An airport operator is tendering for self-driving disinfection robots. Check-in halls have to be treated every day. By hand this takes a night crew, who breathe the disinfectant. The robot patrols a hall and spreads disinfectant fog among counters and seats. At fixed stops in empty rooms it also treats surfaces with UV-C light.

People may be nearby while it fogs. The UV-C must never burn with a person in the room, and no single fault may defeat that. The robot must stop on touch, and short of a stair edge. It needs an emergency stop to ISO 13850. With the drives dead, one person must be able to roll it away. One person with hand tools cleans the wet parts weekly. The disinfectant is water-based and attacks bare steel.

The maker is a mid-sized machinery firm with machining, welding, sheet-metal work, a paint line and electrical assembly. Its suppliers cover castings, forgings, rubber, moulded and formed plastics, printing, extrusions and circuit boards.

| Item | Target or limit |
|---|---|
| Volume | 100 a year |
| Size, to pass queue lanes and service lifts | at most 700 mm wide, 900 long, 1,700 high |
| Dry mass | at most 75 kg |
| Liquid carried | 15 litres |
| Fog | 0.5 to 1.5 litres an hour, leaving at least 1.3 m above the floor |
| UV-C | on surfaces 0.9 to 1.1 m high, up to 1 m away |
| Speed | 0.8 m/s |
| Floors | stone, wet or dry; ramps of 3 degrees, steps of 5 mm |
| Supply | 48 V, to suit the airport's chargers; 250 W mean, 4 hours a charge |
| Stability, tank empty | a level push of a fifth of its weight at 1.3 m, from any side |

## Design

**What the hall asks of it**

I budget 60 kg dry, so 75 kg or 736 N full. Three cases size the base:

- Ramp: 736 × sin 3° = 39 N, plus about 15 N of rolling drag.
- Step: a 75 mm caster needs 0.58 of its load to climb 5 mm. The front pair carries about 218 N with a full tank, so 125 N.
- Push: 118 N at 1.3 m on the dry robot.

**Making 1.5 litres of fog on 250 W**

| Option | At 1.5 litres an hour | Verdict |
|---|---|---|
| Heated fog | 1.5 kg × 2.6 MJ/kg an hour = 1.1 kW | empties the battery in about an hour |
| Pressure nozzles, 70 bar | four holes of about 0.04 mm | would clog with salts |
| Ultrasonic discs and a fan | six discs at up to 24 W = 144 W | chosen |

The discs sit in the floor of a shallow chamber with 40 mm of liquid in it, a depth set by an overflow pipe. A pump feeds the chamber and the surplus returns to the tank. The fan pushes fog up a 40 mm pipe to four flat arms, whose mouths are 1.47 m high. Each arm is 73 mm long. At 132 mm the rear one would reach 37 mm beyond the back box's switch edges; at 73 mm it ends 16 mm behind them, which is as far as they give.

**Where the mast stands**

| Option | For | Against |
|---|---|---|
| Over the middle | best balance | pole and pipe pass through tank and head; cleaning the chamber means dismantling both |
| On a box at the back | chamber slides out behind a panel, mast stays up | stands 310 mm behind the middle, beyond the rear casters |

I take the back box and pay in stability. The mass centre is estimated 40 mm behind the middle and 266 mm high. With rear casters alone, the lever is 206 − 40 = 166 mm, and a push of 166/1300 = 0.13 of the weight, or less, tips it. Four stops under the rear rim, 8 mm off the floor, move the edge to 323 mm. They land after a lean of 4°, or of 6.8° once forward travel has swung the casters back to 256 mm. That leaves 323 − 40 − 32 = 251 mm, and 251/1300 = 0.19.

Forward, the casters alone would leave 193/1300 = 0.15, after the 2.6° lean at which the sprung wheels leave the floor. Two more stops under the front rim put that edge 291 mm ahead of the middle. They land after a lean of 6° at most, which leaves 291 + 40 − 28 = 303 mm, and 303/1300 = 0.23. At the foot of a ramp they clear it by 8 − 126 × tan 3° = 1.4 mm. All six stops clear the 5 mm step by 3 mm.

**Keeping grip without nodding**

Two driven wheels on a 480 mm track turn the robot on the spot. Four casters carry the rest. If all six were rigid, a dip would unload the driven pair. If the casters were sprung, the body would nod, and 1° of nod puts a scan plane 150 mm high on the floor at 8.6 m. So the casters are rigid and the driven wheels sprung.

Each wheel sits on a trailing arm with 10 mm of travel each way. The spring gives 1.72 N/mm × 46 mm = 79 N. Its lever of 260 to 155 mm makes 133 N at the wheel, and the module's own weight brings this to about 180 N.

An inboard gearmotor would have only 110 mm between tyre and battery, shared with arm and brake. A direct-drive hub motor fits inside the 170 mm wheel.

| Each driven wheel | Needed | Available |
|---|---|---|
| Speed | 0.8 m/s | 90 rpm × 0.534 m = 0.80 m/s |
| Torque, 3° ramp | 54 N × 0.085 m / 2 = 2.3 Nm | 5 Nm rated |
| Torque, 5 mm step | 5.3 Nm, briefly | 12 Nm peak; grip allows 7.7 Nm at a friction of 0.5 |
| Parking on 3° | 1.6 Nm | 5 Nm spring-applied brake |
| Axle, half the full weight on one wheel | 368 N × 48 mm = 17.7 Nm | 56 MPa where the set screws' flat cuts the 16 mm journal with its 9 mm bore; normalised C45 steel yields at 305 MPa |

There is no reducer. Two 6004 bearings carry each wheel. Casters and lidar turn on their own bought bearings.

**Lamps and the people near them**

Four 25 W tubes stand round a polished reflector, with their glass from 0.81 to 1.24 m. Four presence radars of 120° look all round. Each has two contacts. One chain enables the lamp converter, the other holds the relay in its supply, so either puts the lamps out. The lamps burn only while the robot is parked.

Switch edges 18 mm thick run round both skirts. They give by 14 mm, which the robot needs to stop from 0.1 m/s; an edge 5 mm thick couldn't. So the robot reverses, and turns at its rim, no faster than that.

**Mast and back box**

The pole is 46 × 2 mm tube. A push of 118 N at 1.3 m bends it by 69 Nm at the foot: 69,000/2,915 = 24 MPa, and 6063-T6 yields at 170 MPa. The foot's slit neck clamps it without play. Four M6 screws hold the foot to an 8 mm plate, and the box hangs on two frame posts.

**Pieces at a hundred a year**

Injection tools for 600 mm covers don't pay at this volume. Forming over a plug does.

| Pieces | Material | Process | What it asks of the shape |
|---|---|---|---|
| Skirts, shells, top deck | ABS | vacuum formed, painted | draft, round edges |
| Visor | PC | vacuum formed | the same |
| Base plate | mild steel S235, 6 mm | laser cut, tapped | flat; depth for M6 threads |
| Tank deck, top plate | aluminium 6061-T6 | laser cut | flat |
| Box walls | aluminium 5052-H32, 2 mm | laser cut, bent | reliefs at corners |
| Posts, reflector, heat sink | aluminium 6063-T6 | sawn extrusion | constant section |
| Suspension arms, pivot blocks | aluminium 6061-T6 | milled | bores reamed |
| Wheel drums, lamp caps, mast foot | aluminium 6061-T6 | turned; foot also milled | round |
| Tank | HDPE, 4 mm | rotomoulded | 20 mm edge radii |
| Fog tub; its lid | PVC | formed; routed | draft; flat |
| Nozzle hub, fill cup, sink shroud | PA12 | powder printed | none worth a tool |

The wet parts are plastic, rubber, glass or stainless steel. All tank openings are in its top, so a failed fitting can't drain it by gravity. Fog also settles on the running gear, where the brake discs are bare steel and the brake bodies, axles and springs only blackened. These need a finish that resists the disinfectant.

**Bought parts and wiring**

Motors, brakes, casters, lidar, depth camera, ultrasonic sensors, lamps, pump and fans are bought. So is the 48 V, 24 Ah battery. Each contact of the stop button drops its own relay and torque-off line, and only a reset button restarts. A yellow button releases both brakes for pushing.

The harness runs in front of the tank through bushed holes, with a slack loop at each arm. The motor leads pass through the bored axles. Hoses are 8 mm for feed and drain, 16 mm for overflow and 25 mm for filling.

**Building and cleaning it**

The base plate lies upside down for springs, drive modules, casters and stops. Turned over, it takes the rear skirt, tank deck, tank and front skirt, then the rear shell, back box and mast. Fog chamber, boards, front shell and head follow, and the battery goes in last from below.

For cleaning, the control panel comes off and the fog pipe is pushed up 12 mm. Three hoses, the leads and the screws of hangers and pump are undone, and chamber and pump slide out. The mast stays.

**Check against the brief**

| Target | Verdict |
|---|---|
| 100 a year | met: no piece needs an injection or casting tool |
| Size | met: 651 × 767 × 1,472 mm, with switch edges all round the skirts |
| Dry mass 75 kg | to be tested: 60 kg budgeted, the pieces may add up to 68 |
| 15 litres | met: the full float calls at about 15.5 litres, of 16.7 to the roof. A tank 340 mm wide would stop at about 14; at 375 mm it holds 35 × 222 × 192 mm = 1.5 litres more below the float |
| Fog rate | to be tested |
| People near the fog | not shown: the buyer must name the disinfectant, so that its exposure limit can be set against 1.5 litres an hour and the hall's air change |
| Fog height | met: 1.47 m |
| UV-C | height met; dose at 1 m to be tested |
| 0.8 m/s | met with nothing in hand: 0.80 m/s at the motors' 90 rpm |
| Ramp and step | ramp met by calculation; step met on dry stone, with more than rated torque; missed from rest on wet stone, as a friction of 0.3 gives only 4.6 Nm of grip. There the robot must take a run-up, to be tested: lifting it 5 mm takes 736 × 0.005 = 3.7 J, and 75 kg at 0.5 m/s carry 9.4 J |
| 48 V, 250 W, 4 hours | 48 V met; four hours to be tested: 1,000 Wh at an estimated 250 W, of 1,152 with a tenth kept back, leaves under 4% in hand with a new battery, and nothing once it has aged by that much, so a larger one must be fitted. The buyer must say whether the chargers suit lithium iron phosphate |
| Push of a fifth | missed: 0.19 straight back and 0.23 forward, but slightly less over the corners, front and rear, and about a sixth sideways. More floor stops must go under the sides and the corners, and the rear ones further back, to leave a lever of 0.2 × 1300 = 260 mm after any lean; places that clear ramp and step have to be worked out once the mass centre is weighed, as the 251 mm straight back rest on an estimate |
| Stair edge | to be tested: the front sensors look 370 mm ahead of the casters; 118 N stops 75 kg in 0.2 m on dry stone, about 0.3 m estimated on wet. Down a wet ramp only 108 − 39 = 69 N are left, which take 0.35 m before any delay, so the robot must drive slower there |
| Stop on touch | met at up to 0.1 m/s where a switch edge on the skirts or the back box touches first; missed on the panel between its edges, on the box's sides and the fill cup, which stick out behind the skirt, swing sideways as the robot turns and have no switch edges, and forward at full speed, as the front edge gives by 14 mm and a stop from 0.8 m/s takes at least 0.2 m, so the lidar must slow the robot first. A clear hinged cover, open for air and ultrasound, must rest on the box's edges, so that a push on the panel squeezes them. Switch edges that give by 14 mm must also go on the box's sides and round the cup. A safety-rated lidar must stop the robot short of anyone in its way, which costs patrol time; it is taller than the present one, and its notch has to be worked out |
| No UV-C near people | missed: two cut-offs, but both rely on the same four radars, so a blind one defeats both. One chain must run through sensors of another kind, such as thermal ones; the radars reach only 8 m, so the lamps may burn only in rooms that both kinds see into every corner, to be tested room by room |
| Emergency stop | two channels and a reset; to be tested to ISO 13850 |
| Rolling by hand | met with charge in the battery, at 54 N up a ramp and 125 N at a step; missed without it, as the brakes' release screws lie behind skirts that end 42 mm off the floor. A hand release that needs no power must be led out to where one can reach it |
| Weekly cleaning | to be tested for chamber and pump; the tank's cap lies under the head and the front shell, which both have to come off, so a quicker way to it must be worked out |

One more weak spot: the lower lamp holders are no stock size and must be ordered to drawing.

The model that follows doesn't yet have the second kind of people sensor, the panel's cover, the switch edges on the box's sides and the fill cup, the safety-rated lidar, the floor stops under the sides and corners and further back, the larger battery, the unpowered brake release, the resistant finish on the running gear, or the quicker way to the tank's cap. We can't release the robot until they are in it and tested.

design.py (build123d, millimetres) builds the pieces and their assembly, and ends with product, the parts list, where each made piece names the folder of its shop programs. Part 1 of 5:

FILE: design.py
"""Airport disinfection robot: a two-wheeled base under a tapered shell, with a fog unit on its back and a mast of UV lamps and fog nozzles.

x is to the right, the front is -y, and the origin lies on the floor under the middle of the head.
"""

import functools
import math

from build123d import *


# ---------------------------------------------------------------- sizes

# Standard holes
CLEAR = {3: 3.4, 4: 4.5, 5: 5.5, 6: 6.6, 8: 9}  # ISO 273, medium
STANDOFF_D, STANDOFF_H = 4.2, 10  # self-clinching standoff M3 x 10
CLINCH = {3: (4.2, 6.3, 1.5), 4: (5.4, 7.9, 2), 5: (6.4, 8.7, 2)}  # self-clinching nuts: shank, body, height
BUSH_HOLE = 30  # snap bushing for cables
BOND = 0.15  # glue line

# Skin. An outline is (half width, reach to the front, corner radius); it is squarish in front and round behind.
WALL, SHELL_T, EDGE_R, CREASE_R = 3, 2.8, 6, 60
FRONT_SPAN, SIDE_SPAN, REAR_SPAN = 20, 14, 3  # degrees off the axes at which the front and side arcs end
WAIST_Z, WAIST = 228, (299, 300, 150)
CROWN_Z, CROWN = 800, (145, 141, 115)
DRAFT, LEAN = 3, 16  # of the skirt, and the mean of the cone
SKIRT_Z, SPLIT_Z, SEAM_Y, SEAM_GAP = 42, 168, -205, 0.8
NOTCH_Z, NOTCH_HALF, NOTCH_TOP_Z, NOTCH_TOP_HALF, NOTCH_END, NOTCH_R = 133, 142, 160, 196, 232, 60
BELT_Z, BUMPER_Z, RUBBER_T = (165, 193), (60, 81), 5
BUMPER_HOLE = (-62, 70)
# The robot reverses, and turns at its rim, at 0.1 m/s, and stops 14 after an edge is touched. The bumpers lead the hem by 17, and the box's edges lead its key switch by 16.
BUMPER_T = 18
BOX_EDGE, EDGE_LEAD_X, LEAD_WAY = (15, 25), -48, 6  # width, height; where their leads pass the panel
GLOW_Z, GLOW_HALF = (44, 54), 225
BLOCK = (26, 20, 18)  # bonded screw block: reach, width, height
BLOCK_SCREW = 15  # from the wall to its screw
FRONT_BLOCKS, REAR_BLOCKS = (-80, -45), (-12, 45)  # of the skirts: bearings, mirrored
PINNED_BLOCKS, SHELL_BLOCKS, SHELL_PIN = (-22, 20), (38, 72), (5, 20)  # the front shell stands on pins, the rear one is screwed down
SHELL_MOUNTS, MOUNT_D = [(-105, -45), (105, -45)], 15  # inside the drum, where the front shell is undone from above
DOCK_EYE_Z, DOCK_EYE_HOLE = 140, 12.2
SHELL_HOLE, WINDOW_R, BACK_SEAM_Y = 200, 5, 160

# Head
RING_Z, RING_TILT, RING_H, RING_T, FLOOR_RISE = 588, 4, 20, 2, 18
TAPE_W, TAPE_T = 6, 0.6  # foam tape under the ring
DECK_Z, DECK_TILT, DECK_H, DECK_T = 702, 10, 31, 4
DRUM_D, VISOR_HOLE = 264, 273
DRUM_GAP, DRUM_FOAM = 1.4, 2  # foam between drum and deck plate
POINTER = (32, 30, 4)  # width, height, ridge
RECESS = (36, 30, 24.5, 3)  # half width at foot and head, height, corner radius
RECESS_Y, WINDOW, WINDOW_T, EYE_H = -155.5, (51, 12.5), 2, 15
SONAR_BEARING, SONAR_Z, SONAR_HOLE, SONAR_D = -72, 745, 16, 19
ANTENNA_AT, ANTENNA_HOLE = (-112, 100), 10.2
DECK_PLATE, DECK_PLATE_Y = (165, 167, 135), 10
DECK_POSTS = [(x, y) for x in (-80, 80) for y in (-70, 70)]
VISOR_SCREWS = [(0, -147), (-128, 85), (128, 85)]
CAMERA, LENS, CAMERA_DIP, CAMERA_PITCH = (50, 10, 10), (-149.8, 18), 15, 40  # width, height, depth; y and z on the deck; degrees under the horizon
CAMERA_T, CAMERA_FOOT = 1.5, (-118, -110)  # of its bracket: the screws, and the end
CAMERA_SCREWS = [(x, CAMERA_FOOT[0]) for x in (-CAMERA_PITCH / 2, CAMERA_PITCH / 2)]
RADARS = [(112, -92, -42), (82, 136, 55), (-82, 136, 125), (-112, -92, 222)]  # x, y, bearing: four lobes of 120 degrees close the circle
RADAR_HOLES = [(-3, -20), (-3, 20)]
HEAD_BUSH = (0, -82)
STAND_HALF, STAND_T, STAND_FOOT, STAND_TOP = 70, 3, 55, 50
STAND_FOOT_SCREWS = [(x, y) for x in (-55, 55) for y in (22, 45)]
STAND_TOP_SCREWS = [(x, y) for x in (-55, 55) for y in (-20, -40)]
HEAD_SHIM, HEAD_HOLE, HEAD_WASHER = 2, 9, (5.3, 15, 2)  # the head is set to the shell: 2 each way, sideways and in height

# Frame
PLATE_Z, PLATE_T, PLATE_INSET = 100, 6, -2  # a full M6 thread; its edge backs the skirt
FLOOR_Z, FLOOR_T, FLOOR_INSET = 190, 5, 3  # tank deck; its edge backs the belt
TOP_Z, TOP_T = 570, 4
POST, SLOT, POST_CORE, POST_THREAD = 30, 8.2, 6.8, 22  # profile 30 x 30, slot 8
SHORT_POSTS = [(x * s, y) for x, y in ((153, -150), (165, 222)) for s in (-1, 1)]
POST_X, POST_Y = 103, 135
LONG_POSTS = [(x, y) for x in (-POST_X, POST_X) for y in (-POST_Y, POST_Y)]
POST_KEYS, POST_KEY = [(x + math.copysign(14, x), y) for x, y in LONG_POSTS], (8, 12)  # a pin in the outer slot clocks each post
PLATE_TOP, FLOOR_TOP = PLATE_Z + PLATE_T, FLOOR_Z + FLOOR_T
PLATE_BUSHES = [(-122, 118), (122, 118), (0, 248), (-62, -230), (-130, -50)]
FLOOR_BUSHES = [(-122, -170), (122, -170)]
TOP_BUSH = (0, -65)

# Running gear
WHEEL_D, WHEEL_W, TRACK = 170, 50, 480
AXLE_Y = 55  # the casters share their load evenly, and the back box's panels turn inside the circle that the skirt sweeps
AXLE_Z = WHEEL_D / 2
ARM_X, ARM, ARM_REACH, SPRING_REACH, ARM_END, SWING = 177, 30, 155, 105, 16, 3.75  # 10 each way at the wheel
PIVOT_Z, ARM_KNEE, ARM_BEND = 42, 62, 30  # a low pivot: pull and braking change the wheel's load by only 0.27 of their force
PIVOT_Y, SPRING_Y = AXLE_Y - ARM_REACH, AXLE_Y + SPRING_REACH
PIN_D, PIN_PLAY, PIN_HALF, PIN_GROOVE = 12, 0.03, 37, 9  # 12 h7, DIN 6799 groove 9
PIVOT_BUSH = (14, 12, 20, 1)  # flanged polymer bush: outside, length, flange, its thickness
PIVOT_BLOCK, PIVOT_GAP, PIVOT_PITCH, PIVOT_DOWEL = (16, 40, 72), 16.2, 14, (5, 16)  # arm and blocks are faced to 0.05, which leaves 0.15 to 0.8 of side play
SPRING_D, SPRING_WIRE, SPRING_COILS, SPRING_FREE, SPRING_POCKET = 26, 2.2, 10, 118, 8  # 185 N on each wheel: with a dry tank all casters stay down at rated torque
BRIDGE_H, BRIDGE_T, BRIDGE_W, BRIDGE_GAP, BRIDGE_BOLT, BRIDGE_END = 58, 3, 30, 44, 41, 52
SPRING_Z = (AXLE_Z + ARM / 2 - SPRING_POCKET, PLATE_TOP + BRIDGE_H)
SPRING_STROKE, STOP_D = 17, 20
CASTER_D, CASTER_W, TRAIL = 75, 26, 25
CASTERS = [(x * s, y) for x, y in ((174, -190), (110, 231)) for s in (-1, 1)]
CASTER_HOLES = [(x, y) for x in (-26, 26) for y in (-21, 21)]
# The mast stands behind the rear casters. Anti-tip stops at the plate's rim clear a step of 5 and a ramp of 3 degrees, and land when the robot leans back by 4.
TIP_BEARINGS, TIP_INSET, TIP_GAP, TIP_STEM, TIP_SOLE = (31, 78), 11, 8, 24, (44, 6)  # sole: across, thick
TIP_FRONT = (-76, 15)  # bearing, mirrored, and inset: clear of the front casters' swing and of the floor light

# Hub motor, along its axle, outward from the wheel's middle
RIM_D, MAGNET_D, MAGNET_HALF, RIM_STEP_D, HUB_D = 146, 130, 12, 122, 54
RIM_Z, RIM_FLOOR, RIM_HUB = -21, 19, 35
COVER_FACE, COVER_HUB = -18, -38
BEARING = (20, 42, 12, 27)  # 6004: bore, outside, width, inner ring
BEARING_SEAT, SPIGOT_PLAY = 41.98, 0.12  # N7, as the outer rings turn under the load
SEAL = (32, 5)  # shaft seal 20 x 32 x 5
COVER_PCD, COVER_SCREWS = 138, 6
AXLE_END, AXLE_SHOULDER, COLLAR_END = -89, -48, -4
SHIM_ROOM, END_FLOAT, BRAKE_GAP = 1, 0.1, 0.6  # each bearing stands against a shoulder of the axle, the outer one on a shim that is picked for this float
BRAKE_D, BRAKE_FLANGE, BRAKE_SLEEVE, BRAKE_SCREWS, DISC_PCD = 96, (84, 5), 62, [(0, -40), (0, 40)], 72
JOURNAL_D, COLLAR_D, SEAT_D, AXLE_BORE, AXLE_FLAT = 16, 26, 22, 9, 6.5
LEAD_HOLE, LEAD_Z = 10, -11
AXLE_LEADS = [(3.5, (-1.2, 1.7)), (3, (-1.2, -1.9))]  # phases and signals: size, place in the bore
AXLE_PITCH, KEY, KEY_Z = 1.5, (6, 14, 3.5), 8  # M16 x 1.5; DIN 6885 key 6 x 6 x 14 and its depth
GRUB_PITCH = 7
ENCODER_SCREWS = [(-27, -8), (-27, 8)]

# On and under the base plate
BATTERY, BATTERY_Y, BATTERY_Z = (210, 240, 140), -62, 41
BATTERY_PLUG, BATTERY_PLUG_AT = (16, 34, 22), (10, 70)  # on the pack's left end, under the base plate, where a hand reaches it
TRAY_T, STRAP_T, STRAP_W, STRAP_X, BATTERY_BOLT = 2, 1.5, 26, 62, BATTERY[1] / 2 + 18
LIDAR_Y, LIDAR_D, LIDAR_H, SCAN_Z = -240, 70, 34, 150
LIDAR_HOLES = [(x, y) for x in (-18, 18) for y in (-18, 18)]
LINER_T, LINER_Y, LINER_RISE, LINER_HALF, LINER_HOLE = 1.5, -192, 25, 262, LIDAR_D + 3
LINER_POSTS = [(x * s, y) for x, y in ((50, -262), (84, -208), (190, -245)) for s in (-1, 1)]
# The front drop sensors look out through the notch at the floor 370 ahead of the casters and in line with the wheels; a stop from
# 0.8 m/s takes 200 on dry stone and 300 on wet. Those at the rear lead their casters by 66; a stop from 0.1 m/s takes 11.
LOOKOUT, LOOKOUT_AT, LOOKOUT_TURN, LOOKOUT_DIP = (32, 12, 14), (118, -256, 166), 25, 28  # length, width, height; its lens; degrees outward and down
LOOKOUT_HOLES, LOOKOUT_FOOT, LOOKOUT_T, LOOKOUT_WAY = (-6, -26), [(-25, 21), (-8, 21)], 2, (104, 12, 18)  # way in the liner: x, width, depth
DROP_SENSORS = [(-135, 272), (135, 272)]
BEACON_Y, CONTACT_X, CONTACT_Y = -280, 25, 248
LEAK_AT, LEAK_X, LEAK_HOLE, LEAK_END = (185, -55), 130, 13, 60  # the drip tray's outlet, whose hose ends under the base plate

# Bought electronics in flanged cases: size, and places as (x, y, turn)
DRIVER, DRIVER_AT = (150, 97, 31), [(0, 150, 0)]
COMPUTER, COMPUTER_AT = (150, 100, 45), [(0, -228, 0)]
CONVERTER, CONVERTER_AT = (100, 60, 30), [(240, -30, 90), (-240, -30, 90)]  # 12 V, 24 V
BALLAST, BALLAST_AT = (140, 40, 28), [(0, 185, 0), (0, 240, 0)]
CASE_FOOT, CASE_T = 12, 2

# Boards: size, with a hole 5 in from each corner; the large ones have posts in the middle too
BOARD_T, BOARD_EDGE = 1.6, 5
POWER_BOARD, POWER_Z, POWER_POSTS = (190, 112), 315, [(0, 36), (-40, -26), (40, -4)]
CONTROL_BOARD, CONTROL_Z, CONTROL_POSTS = (190, 70), 412, [(-23, 0)]
FOG_BOARD, FOG_BOARD_AT = (150, 104), (295, 447)
LIGHT_BOARD, LIGHT_Z = (120, 64), (658, 648)  # front, rear
BOARD_TRAY_Z, BOARD_TRAY_T, BOARD_TRAY_SCREWS = (255, 500), 2, (268, 486)
TRAY_BUSHES = [(-45, 475), (0, 475), (45, 475)]
POWER_PLUGS = {"battery": (-66, -42), "drives": (68, -42), "dock": (-86, -12), "socket": (-86, 18), "lamp converter": (52, 48), "atomiser": (70, 48), "service converter": (-76, 48),
               "switch": (-64, 48), "brake release": (-51, 48), "stop": (-36, 48), "reset": (-19, 48), "status": (0, 48), "torque off": (20, 48), "lamp relay": (37, 48)}
CONTROL_PLUGS = {name: (17.4 * (k % 10 - 4.5), (-27, 27)[k // 10]) for k, name in enumerate((
    "lamps", "floor light", "left drops", "battery", "bumper", "status", "right drops", "driver", "computer", "12 V",
    "atomiser", "pump", "fan", "levels", "drum light", "sonars", "radars", "rear sensors", "screen", "lidar"))} | {"lamp relay": (-82, 0)}
FOG_PLUGS, PIEZO_PLUGS = {"48 V": (-67, -14), "enable": (-67, 10), "thermostat": (-67, 35)}, [(-44 + 20 * k, 43) for k in range(6)]
SINK, SINK_AT, SINK_SCREWS, SINK_THREAD = (130, 40, 40), (10, -2), 45, 9  # length, depth, height; its face
SINK_BASE, FINS, FIN_T = 8, 8, 1.5  # 0.07 m2 in 3.4 litres of air a second, shrouded: 0.65 K/W, and 29 K at the 45 W of all six transistors
COOLER, COOLER_PITCH, THERMOSTAT = (40, 20), 32, (20, 4, 8)  # the fan draws through the fins and blows out of the panel
SHROUD_T, SHROUD_PLAY, SHROUD_LAP, SHROUD_SCREWS = 1.5, 0.3, 6, 20  # it shuts the fins' channels, laps the fan, and leads its air to the panel
MOUTH_X, MOUTH, MOUTH_GAP, MOUTH_FOAM = -77, (29, 52), 1.4, 2  # its mouth, and the foam that seals this on the panel
LIGHT_PLUGS = [(-30, -25), (30, -25)]  # in, out
SPLASH_GAP, SPLASH_T, SPLASH_HALF, SPLASH_Z = 60, 2, 110, (275, 457)  # 50 over the boards, for a mated XT60 and the bend of its lead
SPLASH_POSTS = [(x, z) for x in (-POST_X, POST_X) for z in (295, 449)]

# Tank
TANK, TANK_WALL, TANK_R, PORT_D = (375, 230, 215), 4, 20, 20  # 15.5 litres up to the full float; all its openings are in the top
DRIP, DRIP_T, DRIP_SCREWS = (400, 232, 20), 2, [(x, y) for x in (-184, 184) for y in (-80, 80)]
MAT, MAT_T = (300, 190), 2  # it cushions the tank
TANK_Z = FLOOR_TOP + DRIP_T + MAT_T
TANK_TOP = TANK_Z + TANK[2]
TANK_STRAP_X, TANK_STRAP_Y, TANK_BOLT_Y, EAR_H = 135, 120, 133, 22
PAD_T, PAD_SQUEEZED, PAD_LENGTH = 8, 5.5, 90  # foam under each strap
PORT_Y, FILL_X, SUCTION_X, LEVEL_AT = 70, 50, -45, (-72, -60)
FILL_PORT, GROMMET_HOLE, GROMMET_T = 30, 26, 2  # lance and floats pull out of their grommets
HATCH_AT, HATCH_D, HATCH_THREAD, HATCH_H = (22, -25), 100, (110, 4), 18  # a hand goes in to clean the tank
ELBOW_RISE, FILL_RISE, BARB, GRIP = 16, 21, 36, 18
FILL_HOSE, WIDE_HOSE, THIN_HOSE = (25, 31), (16, 22), (8, 12)  # bore, outside

# Back box
BOX_HALF, BOX_Z, BOX_Y, BOX_T, TONGUE_Z = 118, (372, 660), (220, 415), 2, 560
BOX_FLANGE, BOX_GAP, MAST_PLATE_T = 24, 2.5, 8
BOX_SCREW_X, BOX_POST_SCREWS = 105, (388, 542)
BOX_DOWEL, BOX_DOWEL_Z = (4, 28), 468  # the box hangs on these while its screws go in
BOX_LIP, WEEPS = 12, [(x, y) for x in (-70, -35, 0, 35) for y in (372, 402)]  # leaks leave behind the skirt
SIDE_SONAR, REAR_SONARS = (388, 575), [(-76, 468), (76, 468)]
BOX_TOP_SCREWS, BOX_BACK_SCREWS, BOX_FLOOR_SCREWS = (242, 393), (420, 474, 632), (190, 393)
BOX_WAY = (490, 626)  # between these heights the back flanges let the fog chamber slide out
BOX_FRONT_SCREWS = [(-40, 237), (40, 237)]
SCREEN, SCREEN_Z, SCREEN_VIEW = (172, 102, 14), 575, (156, 88)  # 7 inch
SCREEN_HOLES = [(x, z) for x in (-82.5, 82.5) for z in (-40, 40)]
STOP_AT, STOP_HOLE, STOP_TRAVEL = (64, 386), 22.3, 4  # 22 mm pilot device, IEC 60947-5-1, on top of the mast plate, between the ways of the tub's hangers
STOP_PANEL, STOP_RECESS = 5, 40  # the device clamps panels of 1 to 6, so its nut lies in a recess under the plate
RESET_AT, SWITCH_AT, CHARGE_AT, RELEASE_AT, PANEL_HOLE = (42, 500), (0, 500), (-42, 500), (-21, 452), 19.2
SPEAKER_AT, SPEAKER_D = (25, 452), 40
VENT, VENT_ROWS, VENT_COLUMNS = (30, 4), (390, 398, 406, 414), (-5, 30, 65)
EXHAUST_Z = FOG_BOARD_AT[1] + SINK_AT[1] - SINK[1] / 2
EXHAUST = [(MOUTH_X, EXHAUST_Z + 6.5 * (k - 3.5)) for k in range(8)]  # behind the heat sink's fan
CUP, CUP_Z, CUP_Y, CUP_WALL, CUP_BORE = (66, 80, 48), 532, 325, 3, 22  # on the box's right side, open upward: reach, width, depth; its rim
CUP_SCREWS, SPOUT_HOLE = [(y, z) for y in (-47, 47) for z in (-28, -108)], 28
HINGE_R, HINGE_W, LEAF, HINGE_SCREWS, FLAP_T, FLAP_OPEN = 4, 30, (18, 4), (9, 12), 4, 180  # leaf: length, thickness; screws: across, from the pin
PUMP_AT, PUMP_FOOT, PUMP_HOLES = (-22, 318), 6, [(x, y) for x in (-44, 44) for y in (-10, 30)]
LAMP_SOCKET = (130, 370)  # bearing and height on the shell

# Fog chamber
TUB, TUB_T, TUB_R, TUB_Y, TUB_TOP = (184, 106, 90), 2.5, 8, 296, 605
TUB_FLANGE, LID_T, FRAME_T = (220, 142), 10, 4
GASKET_T, GASKET_GAP, LIMITER_D = 3, 2, 7  # soft sponge; rings in its screw holes stop the squeeze at a third
GUARD = (60, 64, 14, 2)  # length, width, height, wall
TUB_HANGERS = [(x, y) for x in (-88, 88) for y in (-65, 65)]
TUB_SCREWS = [(0, -65), (0, 65), (-104, 0), (104, 0)]
PIEZOS, PIEZO_HOLE = [(x * s, y) for x, y in ((34, -20), (34, 20), (64, 0)) for s in (-1, 1)], 22.2
TUB_PORT_Y, OVERFLOW_HOLE, FEED_HOLE, LIQUID_DEPTH = 22, 20.2, 12.2, 40
FAN_X, FAN, FAN_PITCH, FAN_HOLE = -58, (60, 25), 50, 54
FLOAT_AT = (69, -29)  # clear of the jets
DRAIN_PORT, COCK_Y = (66, 30), 385  # the pump empties the tank through the chamber in 15 minutes, into a can under the box's cock
NIPPLES, COCK_AT = [(0, TUB_PORT_Y), DRAIN_PORT], (DRAIN_PORT[0], COCK_Y)
LID_TOP = TUB_TOP + GASKET_GAP + LID_T

# Mast
MAST_Y, POLE_D, POLE_WALL, LINER_D, LINER_WALL, LINER_SEAT, LINER_SOCKET = 310, 46, 2, 40, 2, 7, 46
FOOT_D, FOOT_T, FOOT_NECK, FOOT_STEP, FOOT_PCD = 116, 8, 62, 4, 100
FOOT_SEAT, LUG, LUG_R, SLIT, SLIT_Z = POLE_D + 0.2, (28, 44), 7, 3, 12
PINCH_SCREWS = [(37, z) for z in (25, 43)]
CAP_D, CAP_H, CAP_R, CAP_BORE, CAP_DEPTH, COLLAR = 157, 32, 10, 150, 27, (67, 13)
CAGE_Z, CAGE_TURN, LAMP_R, LAMP_D, LAMP_TOP = (758, 1275), 12, 63, 26, 1245
SOCKET_PLATE_D, SOCKET_PLATE_T, SOCKET_HOLE, SOCKET_H = 153, 2, 14.2, 18
LAMP_LENGTH, LAMP_PIN, LAMP_PITCH = 437.4, (2.4, 7), 12.7  # G25T8 with G13 caps, IEC 60081: face to face; pin across and long
CAP_DRAIN = 5  # under each lower holder
CORE_R, CORE_WALL, DISH_R, PORT_R, FLUTE = 45, 2.5, 27, 39.5, (2.5, 0.8, 11)  # flute: radius, depth, degrees off the rib
GLAND_R, GLAND_BEARING = 54, 160
HUB_Z, SLEEVE, NOZZLE_HUB = 1340, (50, 26), (72, 114)
HUB_POLE, HUB_LINER, HUB_RING, CORD = 45, 75, 53, 3  # depths of its sockets and of the O-ring, and its cord
HUB_LAND = 2  # the lip that stops the liner, at its thinnest
LEAD_IN, LEAD_ANGLE, LEAD_R = 2.5, 20, (0.3, 2)  # on the liner's ends, ISO 3601-2: 0.9 deep for seals that stand 0.6 in; radii at nose and shoulder
LINER_LIFT = 12  # the liner is pushed up out of the tub's lid by its clip, and the O-ring holds it there
NOZZLE, NOZZLE_WALL, NOZZLE_Z, NOZZLE_RISE, NOZZLE_TURN, NOZZLE_RUN = (36, 12), 1.5, 94, 23.5, -12, (8, 81)  # the rear arm ends 16 behind the box's edges

RING = Plane((0, 0, RING_Z), (1, 0, 0), Vector(0, 0, 1).rotate(Axis.X, RING_TILT))
FLOOR = RING.offset(FLOOR_RISE)
DECK = Plane((0, 0, DECK_Z), (1, 0, 0), Vector(0, 0, 1).rotate(Axis.X, -DECK_TILT))
UP, DOWN, LEFT, RIGHT, FRONT, REAR = (0, 0, 1), (0, 0, -1), (-1, 0, 0), (1, 0, 0), (0, -1, 0), (0, 1, 0)
CUT, ADD = Mode.SUBTRACT, Mode.ADD


# ---------------------------------------------------------------- features

def sin(degrees):
    return math.sin(math.radians(degrees))


def cos(degrees):
    return math.cos(math.radians(degrees))


def tan(degrees):
    return math.tan(math.radians(degrees))


def polar(radius, angle, centre=(0, 0)):
    return (centre[0] + radius * cos(angle), centre[1] + radius * sin(angle))


def circle_of(radius, count, first=0, centre=(0, 0)):
    return [polar(radius, first + 360 * k / count, centre) for k in range(count)]


def shifted(points, centre):
    return [(x + centre[0], y + centre[1]) for x, y in points]


def plan_point(place, point):
    return tuple((place * Pos(*point)).position)[:2]


def both(half):
    return (-half, half)


def push(sketch, span, axis="z", mode=ADD):
    """Extrudes a sketch over a span of an axis. The sketch's x and y are the other two axes, in the order x, y, z."""
    plane, way = {"x": (Plane.YZ, RIGHT), "y": (Plane.XZ, REAR), "z": (Plane.XY, UP)}[axis]
    extrude(Pos(Vector(way) * span[0]) * (plane * sketch), span[1] - span[0], dir=way, mode=mode)


def block(u, v, span, radius=0, axis="z", mode=ADD):
    with BuildSketch() as outline, Locations((sum(u) / 2, sum(v) / 2)):
        size = (abs(u[1] - u[0]), abs(v[1] - v[0]))
        RectangleRounded(*size, radius) if radius else Rectangle(*size)
    push(outline.sketch, span, axis, mode)


def rods(d, points, span, axis="z", mode=ADD):
    with BuildSketch() as circles, Locations(*points):
        Circle(d / 2)
    push(circles.sketch, span, axis, mode)


def holes(d, points, span, axis="z"):
    rods(d, points, span, axis, CUT)


def slots(size, points, span, axis="z", mode=CUT):
    with BuildSketch() as outline, Locations(*points):
        SlotOverall(*size)
    push(outline.sketch, span, axis, mode)


def hexagon(across_flats, span, mode=ADD):
    with BuildSketch() as outline:
        RegularPolygon(across_flats / 2, 6, major_radius=False)
    push(outline.sketch, span, mode=mode)


def rounded(points):
    """A face inside corners (x, y) or (x, y, radius)."""
    with BuildSketch() as outline:
        Polygon(*[p[:2] for p in points], align=None)
        for p in points:
            if len(p) == 3:
                fillet(outline.vertices().sort_by_distance((*p[:2], 0))[0], p[2])
    return outline.sketch


def turned(*profile, mode=ADD):
    """Revolves corners (r, z) or (r, z, radius) about z."""
    revolve(Plane.XZ * rounded(profile), Axis.Z, mode=mode)


def sleeve(bore, outside, span):
    turned((bore / 2, span[0]), (outside / 2, span[0]), (outside / 2, span[1]), (bore / 2, span[1]))


def folded(middle, thickness, span, axis):
    """Sheet along a middle line, bent at an inside radius of one thickness."""
    with BuildSketch() as section:
        with BuildLine():
            FilletPolyline(*middle, radius=1.5 * thickness)
        trace(line_width=thickness)
    push(section.sketch, span, axis)


def hat(gap, height, end, thickness):
    """Middle line of a hat section: the feet lie on 0, the crown's inside at height."""
    leg, foot, crown = (gap + thickness) / 2, thickness / 2, height + thickness / 2
    return [(-end, foot), (-leg, foot), (-leg, crown), (leg, crown), (leg, foot), (end, foot)]


def corners(size):
    return [(x, y) for x in both(size[0] / 2 - BOARD_EDGE) for y in both(size[1] / 2 - BOARD_EDGE)]


def case_holes(size, places=((0, 0, 0),)):
    rows = both(size[1] / 2 - 12) if size[1] > 50 else (0,)
    own = [(u, v) for u in both((size[0] + CASE_FOOT) / 2) for v in rows]
    return [(x + u * cos(turn) - v * sin(turn), y + u * sin(turn) + v * cos(turn)) for x, y, turn in places for u, v in own]


def facing(point, way, across=None):
    """A place whose z points this way; a screw's head is on that side."""
    across = across or (UP if abs(Vector(way).normalized().X) > 0.99 else Vector(way).cross(Vector(RIGHT)).cross(Vector(way)))
    return Plane(point, across, way).location


# ---------------------------------------------------------------- the skin

def arcs(outline):
    """The six tangent arcs of an outline: centre, radius, first and last bearing."""
    half, front, corner = outline
    rise_f, rise_s = 1 - cos(FRONT_SPAN), 1 - cos(SIDE_SPAN)
    share = sin(FRONT_SPAN) * sin(SIDE_SPAN) - rise_f * rise_s
    nose = corner + ((half - corner) * sin(SIDE_SPAN) - (front - corner) * rise_s) / share
    side = corner + ((front - corner) * sin(FRONT_SPAN) - (half - corner) * rise_f) / share
    rear = side - (side - half) / cos(REAR_SPAN)
    x, y = (nose - corner) * sin(FRONT_SPAN), (corner - side) * sin(SIDE_SPAN)
    return [((0, nose - front), nose, -90 - FRONT_SPAN, -90 + FRONT_SPAN),
            ((x, y), corner, -90 + FRONT_SPAN, -SIDE_SPAN),
            ((half - side, 0), side, -SIDE_SPAN, REAR_SPAN),
            ((0, (side - rear) * sin(REAR_SPAN)), rear, REAR_SPAN, 180 - REAR_SPAN),
            ((side - half, 0), side, 180 - REAR_SPAN, 180 + SIDE_SPAN),
            ((-x, y), corner, 180 + SIDE_SPAN, 270 - FRONT_SPAN)]


def plan(outline, inset=0, z=0):
    edges = [Edge.make_three_point_arc(*[(*polar(r - inset, a, centre), z) for a in (a0, (a0 + a1) / 2, a1)]) for centre, r, a0, a1 in arcs(outline)]
    return Face(Wire(edges))


def rim(outline, bearing, inset=0):
    """The point of an outline that faces this bearing."""
    centre, r = next((c, r) for c, r, a0, a1 in arcs(outline) if (bearing - a0) % 360 <= a1 - a0)
    return polar(r - inset, bearing, centre)


def mirrored(bearings):
    return [a for b in bearings for a in (b, 180 - b)]


def flare(z):
    return (WAIST_Z - z) * tan(DRAFT)


def waist_at(z, inset=0):
    return plan(WAIST, inset - flare(z), z)


def on_cone(bearing, z):
    """The plane that touches the cone there: z points out, y up the slope."""
    low, high = Vector(*rim(WAIST, bearing), WAIST_Z), Vector(*rim(CROWN, bearing), CROWN_Z)
    along = Vector(-sin(bearing), cos(bearing), 0)
    return Plane(low + (high - low) * ((z - WAIST_Z) / (CROWN_Z - WAIST_Z)), along, along.cross(high - low))


@functools.cache
def band(z0, z1, inset=0):
    with BuildPart() as body:
        loft([waist_at(z0, inset), waist_at(z1, inset)], ruled=True)
    return body.part


@functools.cache
def cone(inset=0):
    with BuildPart() as body:
        loft([plan(WAIST, inset / cos(LEAN), WAIST_Z), plan(CROWN, inset / cos(LEAN), CROWN_Z)], ruled=True)
    return body.part


@functools.cache
def shell_body(inset, z0):
    with BuildPart() as body:
        loft([waist_at(z0, inset), plan(WAIST, inset / cos(LEAN), WAIST_Z), plan(CROWN, inset / cos(LEAN), CROWN_Z)], ruled=True)
        split(bisect_by=FLOOR.offset(-inset), keep=Keep.BOTTOM)
        fillet([e for e in body.edges() if all(abs(v.Z - WAIST_Z) < 0.01 for v in e.vertices())], CREASE_R - inset)
        fillet(body.faces().sort_by(Axis.Z)[-1].edges(), EDGE_R - inset)
    return body.part


def cone_slice(inset, base, drop, top, edge=0):
    """The cone from drop under the plane base up to the plane top, in the coordinates of base."""
    with BuildPart() as body:
        add(cone(inset))
        split(bisect_by=base.offset(-drop), keep=Keep.TOP)
        split(bisect_by=top, keep=Keep.BOTTOM)
        if edge:
            fillet(body.faces().filter_by(GeomType.PLANE).sort_by(Axis.Z)[-1].edges(), edge)
    return base.location.inverse() * body.part


def visor_body(inset, drop):
    return cone_slice(inset, FLOOR, drop, DECK.offset(-inset), EDGE_R - inset)


def deck_body(inset, drop):
    return cone_slice(inset, DECK, drop, DECK.offset(DECK_H - inset), EDGE_R - inset)


def notch_corners():
    right = [(NOTCH_HALF, NOTCH_Z, NOTCH_R), (NOTCH_TOP_HALF, NOTCH_TOP_Z, NOTCH_R), (NOTCH_END, SPLIT_Z - 2, 6), (NOTCH_END, SPLIT_Z + 20)]
    return right + [(-p[0], *p[1:]) for p in reversed(right)]


def recess_corners():
    foot, head, height, radius = RECESS
    under = foot + 10 * (foot - head) / height
    return [(head, height, radius + 0.5), (-head, height, radius + 0.5), (-under, -10), (under, -10)]


def back_seam(way):
    return Plane((0, BACK_SEAM_Y + way[1] * SEAM_GAP / 2, 0), z_dir=way)


def box_window():
    return both(BOX_HALF + BOX_GAP), (BOX_Z[0] - BOX_GAP, TONGUE_Z + BOX_T + BOX_GAP)


def rear_plane(z):
    """On the skirt, at the rear: z points out."""
    return Plane((*rim(WAIST, 90, -flare(z)), z), RIGHT, (0, cos(DRAFT), sin(DRAFT)))


def rear_skirt_holes():
    """For the dock sensor, and for the rear bumper's lead."""
    return [(rear_plane(DOCK_EYE_Z), DOCK_EYE_HOLE), (rear_plane(BUMPER_HOLE[1]), LEAD_WAY)]


def mount_planes():
    """On the shell's top, over its two rubber mounts."""
    return [Plane((x, y, drum_z() + y * tan(RING_TILT)), RIGHT, FLOOR.z_dir) for x, y in SHELL_MOUNTS]


def sonar_planes():
    return [on_cone(a, SONAR_Z) for a in mirrored([SONAR_BEARING])]


def pierce(d, place):
    """A hole square to the skin."""
    with BuildSketch(Plane(place)) as circle:
        Circle(d / 2)
    extrude(circle.sketch, 3 * WALL, both=True, mode=CUT)


# ---------------------------------------------------------------- made pieces: covers

@functools.cache
def make_front_skirt():
    with BuildPart() as part:
        add(band(SKIRT_Z, SPLIT_Z))
        add(band(SKIRT_Z - 5, SPLIT_Z + 5, WALL), mode=CUT)
        split(bisect_by=Plane((0, SEAM_Y - SEAM_GAP / 2, 0), z_dir=FRONT))
        push(rounded(notch_corners()), (-350, SEAM_Y), "y", CUT)
        holes(LEAD_WAY, [BUMPER_HOLE], (-350, SEAM_Y), "y")
    return part.part


@functools.cache
def make_rear_skirt():
    with BuildPart() as part:
        add(band(SKIRT_Z, SPLIT_Z))
        add(band(SKIRT_Z - 5, SPLIT_Z + 5, WALL), mode=CUT)
        split(bisect_by=Plane((0, SEAM_Y + SEAM_GAP / 2, 0), z_dir=REAR))
        for plane, d in rear_skirt_holes():
            pierce(d, plane.location)
    return part.part


@functools.cache
def shell(way):
    with BuildPart() as part:
        add(shell_body(0, SPLIT_Z + SEAM_GAP))
        add(shell_body(SHELL_T, SPLIT_Z - 5), mode=CUT)
        split(bisect_by=back_seam(way))
    return part.part


@functools.cache
def make_front_shell():
    with BuildPart() as part:
        add(shell(FRONT))
        holes(SHELL_HOLE, [(0, 0)], (TOP_Z, DECK_Z))
        for plane in mount_planes():
            pierce(CLEAR[4], plane.location)
    return part.part


@functools.cache
def make_rear_shell():
    with BuildPart() as part:
        add(shell(REAR))
        block(*box_window(), (100, 350), WINDOW_R, "y", CUT)  # the back box passes here
        pierce(PANEL_HOLE, on_cone(*LAMP_SOCKET).location)
    return part.part


@functools.cache
def make_screw_block():
    """Bonded to the inside of a cover at x = 0"""
    reach, width, height = BLOCK
    with BuildPart() as part:
        push(rounded([(-reach, 0), (0, 0), (-height * tan(DRAFT), height), (-reach, height)]), both(width / 2), "y")
        holes(5, [(-BLOCK_SCREW, 0)], (0, height))  # for a heat-set insert M4, or a pin
    return part.part


def block_sag(bearing):
    """How far a block's flat face stands off the hollow wall."""
    radius = next(r for _, r, a0, a1 in arcs(WAIST) if (bearing - a0) % 360 <= a1 - a0)
    return BLOCK[1] ** 2 / (8 * radius)


@functools.cache
def make_trim_ring():
    with BuildPart() as part:
        add(cone_slice(-TAPE_T - RING_T, RING, 0, RING.offset(RING_H)))
        add(cone_slice(-TAPE_T, RING, 5, RING.offset(RING_H + 5)), mode=CUT)
    return part.part


@functools.cache
def make_pointer():
    width, height, ridge = POINTER
    with BuildPart() as part:
        with BuildSketch():
            Polygon((-width / 2, 0), (0, -height), (width / 2, 0), align=None)
        extrude(amount=ridge, dir=UP)
        push(rounded([(0, ridge), (width, -ridge / 2), (width, 2 * ridge), (-width, 2 * ridge), (-width, -ridge / 2)]), (-height, 0), "y", CUT)
    return part.part


@functools.cache
def make_visor():
    top = FLOOR.location.inverse() * DECK.location
    with BuildPart() as part:
        add(visor_body(0, -SEAM_GAP))
        add(visor_body(WALL, 5), mode=CUT)
        pierce(VISOR_HOLE, top)
        for at in VISOR_SCREWS:
            pierce(CLEAR[3], top * Pos(*at))
    return part.part


@functools.cache
def make_light_drum():
    """Opal tube, cut to the floor below and the deck above; z = 0 is on the floor."""
    rise = Pos(0, 0, -drum_z())
    with BuildPart() as part:
        sleeve(DRUM_D - 2 * WALL, DRUM_D, (-30, DECK_Z - RING_Z + 30))
        split(bisect_by=Plane(rise * FLOOR.offset(BOND).location), keep=Keep.TOP)
        split(bisect_by=Plane(rise * DECK.offset(-DRUM_GAP).location), keep=Keep.BOTTOM)
    return part.part


def drum_z():
    return RING_Z + FLOOR_RISE / cos(RING_TILT)


@functools.cache
def make_top_deck():
    with BuildPart() as part:
        add(deck_body(0, 0))
        add(deck_body(WALL, 5), mode=CUT)
        push(rounded(recess_corners()), (-180, RECESS_Y + 2), "y", CUT)
        for plane in sonar_planes():
            pierce(SONAR_HOLE, DECK.location.inverse() * plane.location)
        holes(CLEAR[4], DECK_POSTS, (0, DECK_H))
        holes(ANTENNA_HOLE, [ANTENNA_AT], (DECK_H - 2 * WALL, DECK_H))
    return part.part


@functools.cache
def make_camera_bezel():
    """The floor of the deck's recess, with a seat for the window."""
    with BuildPart() as part:
        block(both(RECESS[0] + 10), (-170, RECESS_Y + 5), (DECK_T + 0.2, RECESS[2] + 1.5))
        add(deck_body(WALL + BOND, 0), mode=Mode.INTERSECT)
        push(rounded(recess_corners()), (-180, RECESS_Y), "y", CUT)
        slots((WINDOW[0] + 0.4, WINDOW[1] + 0.4), [(0, EYE_H)], (RECESS_Y, RECESS_Y + WINDOW_T), "y")
        slots((WINDOW[0] - 4, WINDOW[1] - 4), [(0, EYE_H)], (RECESS_Y, RECESS_Y + 5), "y")
        block(both(CAMERA[0] / 2 + 2), (RECESS_Y + WINDOW_T + 1, RECESS_Y + 5), (0, DECK_H), mode=CUT)  # the camera comes close to the window
    return part.part


@functools.cache
def make_camera_window():
    with BuildPart() as part:
        slots(WINDOW, [(0, 0)], (0, WINDOW_T), mode=ADD)
    return part.part


@functools.cache
def make_deck_plate():
    span = (0, DECK_T)
    with BuildPart() as part:
        push(Pos(0, DECK_PLATE_Y) * plan(DECK_PLATE), span)
        holes(BUSH_HOLE, [HEAD_BUSH], span)
        holes(HEAD_HOLE, STAND_TOP_SCREWS, span)
        holes(4, DECK_POSTS, span)
        holes(3, VISOR_SCREWS + CAMERA_SCREWS + radar_screws(), span)
    return part.part


def radar_places():
    return [Pos(x, y) * Rot(0, 0, bearing) for x, y, bearing in RADARS]


def radar_screws():
    return [plan_point(at, p) for at in radar_places() for p in RADAR_HOLES]


def camera_place():
    """In the deck's coordinates: the origin is on the lenses, and the camera looks along z."""
    dip = CAMERA_DIP + DECK_TILT
    return facing((0, *LENS), (0, -cos(dip), -sin(dip)), RIGHT)


@functools.cache
def make_camera_bracket():
    """Tips the camera down at the path; in the deck's coordinates"""
    back, foot = camera_place() * Pos(0, 0, -CAMERA[2] - CAMERA_T / 2), DECK_T + CAMERA_T / 2
    tip = (back * Pos(0, CAMERA[1] / 2 - 0.5)).position
    with BuildPart() as part:
        folded([(CAMERA_FOOT[1], foot), (tip.Y + (tip.Z - foot) * tan(CAMERA_DIP + DECK_TILT), foot), (tip.Y, tip.Z)], CAMERA_T, both(CAMERA[0] / 2), "x")
        holes(CLEAR[3], CAMERA_SCREWS, (DECK_T, DECK_T + CAMERA_T))
        for x in both(CAMERA_PITCH / 2):
            pierce(CLEAR[3], back * Pos(x, 0))
        with BuildSketch(Plane(back * Pos(0, 3))) as way:  # for the camera's plug
            RectangleRounded(12, 12, 2)
        extrude(way.sketch, CAMERA_T, both=True, mode=CUT)
    return part.part


def lookout_places():
    """Under the tank deck, over each front drop sensor's lens; x points the way it looks."""
    x, y, _ = LOOKOUT_AT
    return [Pos(s * x, y, FLOOR_Z) * Rot(0, 0, s * LOOKOUT_TURN - 90) for s in (-1, 1)]


LOOKOUT_LENS = Pos(0, 0, LOOKOUT_AT[2] - FLOOR_Z) * Rot(0, LOOKOUT_DIP, 0)
LOOKOUT_SCREWS = [(x * cos(LOOKOUT_DIP), LOOKOUT_AT[2] - FLOOR_Z - x * sin(LOOKOUT_DIP)) for x in LOOKOUT_HOLES]


def lookout_feet():
    return [plan_point(at, p) for at in lookout_places() for p in LOOKOUT_FOOT]


@functools.cache
def make_sensor_bracket():
    """Hangs a front drop sensor above the lidar's plane"""
    half, side = LOOKOUT_T / 2, LOOKOUT[1] / 2
    with BuildPart() as part:
        folded([(LOOKOUT_FOOT[0][1] + 7, -half), (side + half, -half), (side + half, LOOKOUT_SCREWS[0][1] - 6)], LOOKOUT_T, (-LOOKOUT[0], 0), "x")
        holes(CLEAR[4], LOOKOUT_FOOT, (-LOOKOUT_T, 0))
        holes(CLEAR[3], LOOKOUT_SCREWS, (side, side + LOOKOUT_T), "y")
    return part.part


@functools.cache
def make_head_stand():
    """Stands on the top plate inside the drum, and carries the light boards and the deck"""
    rise, half = Pos(0, 0, -TOP_Z - TOP_T), STAND_T / 2
    top = rise * DECK.offset(-HEAD_SHIM).location
    knee, tip = DECK_Z - TOP_Z - TOP_T - (half + HEAD_SHIM) / cos(DECK_TILT), (top * Pos(0, -STAND_TOP, -half)).position
    with BuildPart() as part:
        folded([(STAND_FOOT, half), (0, half), (0, knee), (tip.Y, tip.Z)], STAND_T, both(STAND_HALF), "x")
        holes(CLEAR[5], STAND_FOOT_SCREWS, (0, STAND_T))
        for at in STAND_TOP_SCREWS:
            pierce(CLINCH[5][0], top * Pos(*at))
        for z in LIGHT_Z:
            holes(STANDOFF_D, shifted(corners(LIGHT_BOARD), (0, z - TOP_Z - TOP_T)), both(half), "y")
    return part.part


@functools.cache
def make_slot_liner():
    """Black floor and back wall of the lidar's notch; z = 0 is its underside."""
    z, half = PLATE_TOP + LINER_RISE, LINER_T / 2
    edge = LINER_Y - 8
    with BuildPart() as part:
        push(plan(WAIST, WALL + 2.5 - flare(z)), (0, LINER_T))
        block(both(350), (edge, 350), (0, LINER_T), mode=CUT)
        folded([(edge, half), (LINER_Y, half), (LINER_Y, FLOOR_Z - 2 - z)], LINER_T, both(LINER_HALF), "x")
        holes(LINER_HOLE, [(0, LIDAR_Y)], (0, LINER_T))
        holes(CLEAR[4], LINER_POSTS, (0, LINER_T))
        way, width, depth = LOOKOUT_WAY
        for x in both(way):
            block([x + u for u in both(width / 2)], (FLOOR_Z - z - depth, FLOOR_Z - z + depth), (LINER_Y - LINER_T, LINER_Y + LINER_T), 4, "y", CUT)
    return part.part

# ---------------------------------------------------------------- made pieces: frame

def pivot_dowels():
    return [(s * ARM_X + u, PIVOT_Y) for s in (-1, 1) for u in both(PIVOT_GAP + PIVOT_BLOCK[0] / 2)]


def pivot_screws():
    return [(x, y + v) for x, y in pivot_dowels() for v in both(PIVOT_PITCH)]


def spring_bolts():
    return [(s * ARM_X + u, SPRING_Y) for s in (-1, 1) for u in both(BRIDGE_BOLT)]


def hanger_screws():
    return [(u, BEACON_Y) for u in both(BRIDGE_BOLT)] + [(x, CONTACT_Y + v) for x in both(CONTACT_X) for v in both(BRIDGE_BOLT)]


def battery_screws():
    return [(x, BATTERY_Y + y) for x in both(STRAP_X) for y in both(BATTERY_BOLT)]


def caster_screws():
    return [p for at in CASTERS for p in shifted(CASTER_HOLES, at)]


def tip_places():
    bearing, inset = TIP_FRONT
    return [rim(WAIST, a, TIP_INSET) for a in mirrored(TIP_BEARINGS)] + [rim(WAIST, a, inset) for a in mirrored([bearing])]


def tank_screws():
    return [(x, y) for x in both(TANK_STRAP_X) for y in both(TANK_BOLT_Y)]


def block_places(bearings, z):
    wall = SHELL_T if z > SPLIT_Z else WALL
    return [Pos(*rim(WAIST, a, wall + BOND + block_sag(a) - flare(z)), z) * Rot(0, 0, a) for a in mirrored(bearings)]


def block_screws(bearings, z):
    return [plan_point(at, (-BLOCK_SCREW, 0)) for at in block_places(bearings, z)]


def wheel_well(side):
    """Opening for axle nut, arm, brake, tyre and hub; the heads of the cover's screws keep 4.8 from its edge."""
    arm, tyre = [ARM_X + u for u in both(ARM / 2 + 2)], (TRACK / 2 - WHEEL_W / 2 - 7, TRACK / 2 + WHEEL_W / 2 + 3)
    nut, brake, hub = BRAKE_SCREWS[1][1] + 10, BRAKE_D / 2 + 8, HUB_D / 2 + 7

    def half(end, tread):
        return [(TRACK / 2 + AXLE_END - 3, nut, 4), (arm[0], nut, 4), (arm[0], end, 4), (arm[1], end, 4), (arm[1], brake, 4), (tyre[0], brake, 4),
                (tyre[0], tread, 6), (tyre[1], tread, 6), (tyre[1], hub, 4), (TRACK / 2 + RIM_HUB + 3, hub, 4)]

    rear, front = half(SPRING_REACH + ARM_END + 4, AXLE_Z + 4), half(ARM_KNEE + 18, AXLE_Z + 7)
    return rounded([(side * x, AXLE_Y + y, r) for x, y, r in rear + [(x, -y, r) for x, y, r in reversed(front)]])


@functools.cache
def make_base_plate():
    span = (0, PLATE_T)
    with BuildPart() as part:
        push(plan(WAIST, PLATE_INSET), span)
        for side in (-1, 1):
            push(wheel_well(side), span, mode=CUT)
        block(both(BATTERY[0] / 2 + 1.5), [BATTERY_Y + y for y in both(BATTERY[1] / 2 + 6)], span, 2, mode=CUT)
        holes(LEAK_HOLE, [(LEAK_X, LEAK_AT[1])], span)
        holes(PIVOT_DOWEL[0], pivot_dowels(), span)
        holes(BUSH_HOLE, PLATE_BUSHES, span)
        holes(CLEAR[8], SHORT_POSTS + tip_places(), span)
        holes(CLEAR[4], block_screws(FRONT_BLOCKS + REAR_BLOCKS, PLATE_TOP), span)
        holes(CLEAR[3], shifted(LIDAR_HOLES, (0, LIDAR_Y)), span)
        holes(11, block_screws(SHELL_BLOCKS, FLOOR_TOP), span)  # a driver reaches the rear shell's screws
        holes(12, DROP_SENSORS, span)
        holes(6, caster_screws() + pivot_screws() + spring_bolts() + hanger_screws() + battery_screws(), span)
        holes(4, LINER_POSTS + case_holes(DRIVER, DRIVER_AT), span)
    return part.part


@functools.cache
def make_tank_deck():
    span = (0, FLOOR_T)
    with BuildPart() as part:
        push(plan(WAIST, FLOOR_INSET), span)
        holes(FEED_HOLE, [LEAK_AT], span)
        holes(POST_KEY[0], POST_KEYS, span)
        holes(SHELL_PIN[0] + 0.5, block_screws(PINNED_BLOCKS, FLOOR_TOP), span)
        holes(BUSH_HOLE, FLOOR_BUSHES, span)
        holes(CLEAR[8], SHORT_POSTS + LONG_POSTS, span)
        holes(CLEAR[4], block_screws(SHELL_BLOCKS, FLOOR_TOP), span)
        holes(5, tank_screws(), span)
        holes(4, DRIP_SCREWS + deck_case_screws() + lookout_feet(), span)
    return part.part


def deck_case_screws():
    return case_holes(COMPUTER, COMPUTER_AT) + case_holes(CONVERTER, CONVERTER_AT) + case_holes(BALLAST, BALLAST_AT)


@functools.cache
def make_top_plate():
    span = (0, TOP_T)
    with BuildPart() as part:
        block(both(POST_X + POST / 2), both(POST_Y + POST / 2), span, 6)
        holes(BUSH_HOLE, [TOP_BUSH], span)
        holes(CLEAR[8], LONG_POSTS, span)
        holes(CLINCH[5][0], STAND_FOOT_SCREWS, span)
        holes(4, SHELL_MOUNTS, span)
        holes(BUSH_HOLE + 2, [LEVEL_AT], span)  # the floats are drawn out through it
    return part.part


def post_section():
    half, lip = POST / 2, 2.2
    slot = [(SLOT / 2, half + 1), (SLOT / 2, half - lip), (8.2, half - lip), (8.2, 10), (4.2, 6)]
    with BuildSketch() as section:
        RectangleRounded(POST, POST, 2)
        with PolarLocations(0, 4):
            Polygon(*slot, *[(-x, y) for x, y in reversed(slot)], align=None, mode=CUT)
        Circle(POST_CORE / 2, mode=CUT)
    return section.sketch


def post(length, dowel=None):
    with BuildPart() as part:
        push(post_section(), (0, length))
        holes(8, [(0, 0)], (0, POST_THREAD))
        holes(8, [(0, 0)], (length - POST_THREAD, length))
        if dowel:
            holes(BOX_DOWEL[0], [(0, dowel)], both(POST / 2), "y")
    return part.part


@functools.cache
def make_short_post():
    return post(FLOOR_Z - PLATE_TOP)


@functools.cache
def make_long_post():
    return post(TOP_Z - FLOOR_TOP, BOX_DOWEL_Z - FLOOR_TOP)


TIP_H = PLATE_Z - TIP_GAP


def tip_profile():
    """From the top of the stem down to the sole."""
    stem, (sole, thick) = TIP_STEM / 2, TIP_SOLE
    return [(stem - 0.5, TIP_H), (stem, TIP_H - 0.5), (stem, thick, 3), (sole / 2 - 1, thick), (sole / 2, thick - 1), (sole / 2, 1), (sole / 2 - 1, 0)]


@functools.cache
def make_tip_stop():
    with BuildPart() as part:
        turned((0, TIP_H), *tip_profile(), (0, 0))
        holes(8, [(0, 0)], (TIP_H - POST_THREAD, TIP_H))
    return part.part


def battery_hat(gap, height, thickness, width, screws):
    with BuildPart() as part:
        folded(hat(gap, height, BATTERY_BOLT + 9, thickness), thickness, both(width / 2), "x")
        holes(CLEAR[6], [(x, y) for x in screws for y in both(BATTERY_BOLT)], (0, thickness))
    return part.part


@functools.cache
def make_battery_tray():
    """Drawn upside down: it hangs under the base plate, and comes off downward with the battery"""
    return battery_hat(BATTERY[1] + 2, PLATE_Z - BATTERY_Z, TRAY_T, BATTERY[0] - 10, both(STRAP_X))


@functools.cache
def make_battery_strap():
    return battery_hat(BATTERY[1] + 2, BATTERY_Z + BATTERY[2] + PAD_SQUEEZED - PLATE_TOP, TRAY_T, STRAP_W, [0])


@functools.cache
def make_bridge():
    """Seats a spring and its stops, or hangs a contact or the beacon under the plate"""
    with BuildPart() as part:
        folded(hat(BRIDGE_GAP, BRIDGE_H, BRIDGE_END, BRIDGE_T), BRIDGE_T, both(BRIDGE_W / 2), "y")
        holes(CLEAR[6], [(x, 0) for x in both(BRIDGE_BOLT)], (0, BRIDGE_T))
        holes(CLEAR[5], [(0, 0)], (BRIDGE_H, BRIDGE_H + BRIDGE_T))
    return part.part


def tray_standoffs():
    return shifted(corners(POWER_BOARD) + POWER_POSTS, (0, POWER_Z)) + shifted(corners(CONTROL_BOARD) + CONTROL_POSTS, (0, CONTROL_Z))


def tray_screws():
    return [(x, z) for x in both(POST_X) for z in BOARD_TRAY_SCREWS]


@functools.cache
def make_board_tray():
    """Braces the front posts; its y is the height above the floor"""
    span = (0, BOARD_TRAY_T)
    with BuildPart() as part:
        block(both(POST_X + POST / 2), BOARD_TRAY_Z, span, 5)
        holes(BUSH_HOLE, TRAY_BUSHES, span)
        holes(CLEAR[6], tray_screws(), span)
        holes(STANDOFF_D, tray_standoffs(), span)
        holes(CLEAR[4], SPLASH_POSTS, span)
    return part.part


@functools.cache
def make_splash_cover():
    with BuildPart() as part:
        block(both(SPLASH_HALF), SPLASH_Z, (0, SPLASH_T), 8)
        holes(CLEAR[4], SPLASH_POSTS, (0, SPLASH_T))
    return part.part


def board(size, *more):
    with BuildPart() as part:
        block(both(size[0] / 2), both(size[1] / 2), (0, BOARD_T))
        holes(3.2, [*corners(size), *more], (0, BOARD_T))
    return part.part


@functools.cache
def make_power_board():
    return board(POWER_BOARD, *POWER_POSTS)


@functools.cache
def make_control_board():
    return board(CONTROL_BOARD, *CONTROL_POSTS)


SINK_HOLES = [(x, -SINK_BASE / 2) for x in both(SINK_SCREWS)]
SHROUD_HOLES = [(x, -SINK_BASE / 2) for x in both(SHROUD_SCREWS)]
COOLER_HOLES = [(-SINK_BASE / 2, SINK[2] / 2 + z) for z in both(COOLER_PITCH / 2)]  # in its rear end


@functools.cache
def make_atomiser_board():
    return board(FOG_BOARD, *shifted(SINK_HOLES, SINK_AT))


def sink_section():
    """Its face, to which the six transistors are bonded with insulating adhesive, is on x = 0."""
    _, depth, height = SINK
    pitch = (height - FIN_T) / (FINS - 1)
    with BuildSketch() as section:
        Rectangle(depth, height, align=(Align.MAX, Align.MIN))
        with Locations(*[(-depth, FIN_T / 2 + pitch * (k + 0.5)) for k in range(FINS - 1)]):
            SlotOverall(2 * (depth - SINK_BASE), pitch - FIN_T, mode=CUT)
    return section.sketch


@functools.cache
def make_heat_sink():
    with BuildPart() as part:
        push(sink_section(), both(SINK[0] / 2), "x")
        holes(3, SINK_HOLES, (0, SINK_THREAD))
        holes(3, SHROUD_HOLES, (SINK[2] - SINK_THREAD, SINK[2]))
        holes(3, COOLER_HOLES, (SINK[0] / 2 - SINK_THREAD, SINK[0] / 2), "x")
    return part.part


SHROUD_END = BOX_Y[1] - BOX_T - MOUTH_GAP - FOG_BOARD_AT[0] - SINK_AT[0]
MOUTH_AT = (-SINK[1] / 2, MOUTH_X + BOX_HALF - STANDOFF_H - BOARD_T)


def shroud_section(x, size, centre, wall):
    with BuildSketch(Plane.YZ.offset(x)) as outline, Locations(centre):
        Rectangle(size[0] + 2 * wall, size[1] + 2 * wall)
    return outline.sketch


@functools.cache
def make_sink_shroud():
    """In the heat sink's coordinates"""
    (length, depth, height), side = SINK, COOLER[0] + 2 * SHROUD_PLAY
    fan, under, middle = length / 2 + COOLER[1], -depth - SHROUD_PLAY, (-depth / 2, height / 2)
    stations = [(fan - SHROUD_LAP, (side, side), middle), (fan + 3, (side, side), middle), (SHROUD_END - 3, MOUTH[::-1], MOUTH_AT), (SHROUD_END, MOUTH[::-1], MOUTH_AT)]
    with BuildPart() as part:
        loft([shroud_section(*station, SHROUD_T) for station in stations], ruled=True)
        block((-length / 2, fan), (under - SHROUD_T, under), (SHROUD_PLAY, height))
        block((-length / 2, fan), (under - SHROUD_T, 0), (height, height + SHROUD_PLAY + SHROUD_T))
        block((length / 2 - 2, fan), (under, 0), (height, height + SHROUD_PLAY), mode=CUT)
        loft([shroud_section(*station, 0) for station in stations], ruled=True, mode=CUT)
        holes(CLEAR[3], SHROUD_HOLES, (height, height + 2 * SHROUD_T))
    return part.part


@functools.cache
def make_light_board():
    return board(LIGHT_BOARD)


# ---------------------------------------------------------------- made pieces: suspension and wheels

ARM_PIVOT = (-ARM_REACH, PIVOT_Z - AXLE_Z)


def arm_outline():
    """Seen from the side: level over axle and spring, and cranked down to the pivot."""
    half, end, (y, z) = ARM / 2, SPRING_REACH + ARM_END, ARM_PIVOT
    return rounded([(end, -half, 2), (end, half, 2), (-ARM_KNEE, half, ARM_BEND), (y - half, z + 9, 10), (y - half, z - half, 10), (y + 9, z - half, 10), (10 - ARM_KNEE, -half, ARM_BEND)])


@functools.cache
def make_arm():
    """Its origin is on the axle; the pivot lies ahead and low, and the spring behind"""
    half = ARM / 2
    with BuildPart() as part:
        push(arm_outline(), both(half), "x")
        holes(PIVOT_BUSH[0], [ARM_PIVOT], both(half), "x")
        holes(JOURNAL_D, [(0, 0)], both(half), "x")
        chamfer([edge for edge in part.edges() if edge.is_closed], 0.4)
        holes(CLEAR[5], [(y, z) for z, y in BRAKE_SCREWS], both(half), "x")
        holes(SPRING_D + 1, [(0, SPRING_REACH)], (half - SPRING_POCKET, half))
        holes(6, [(x, 0) for x in both(GRUB_PITCH)], (0, half))
    return part.part
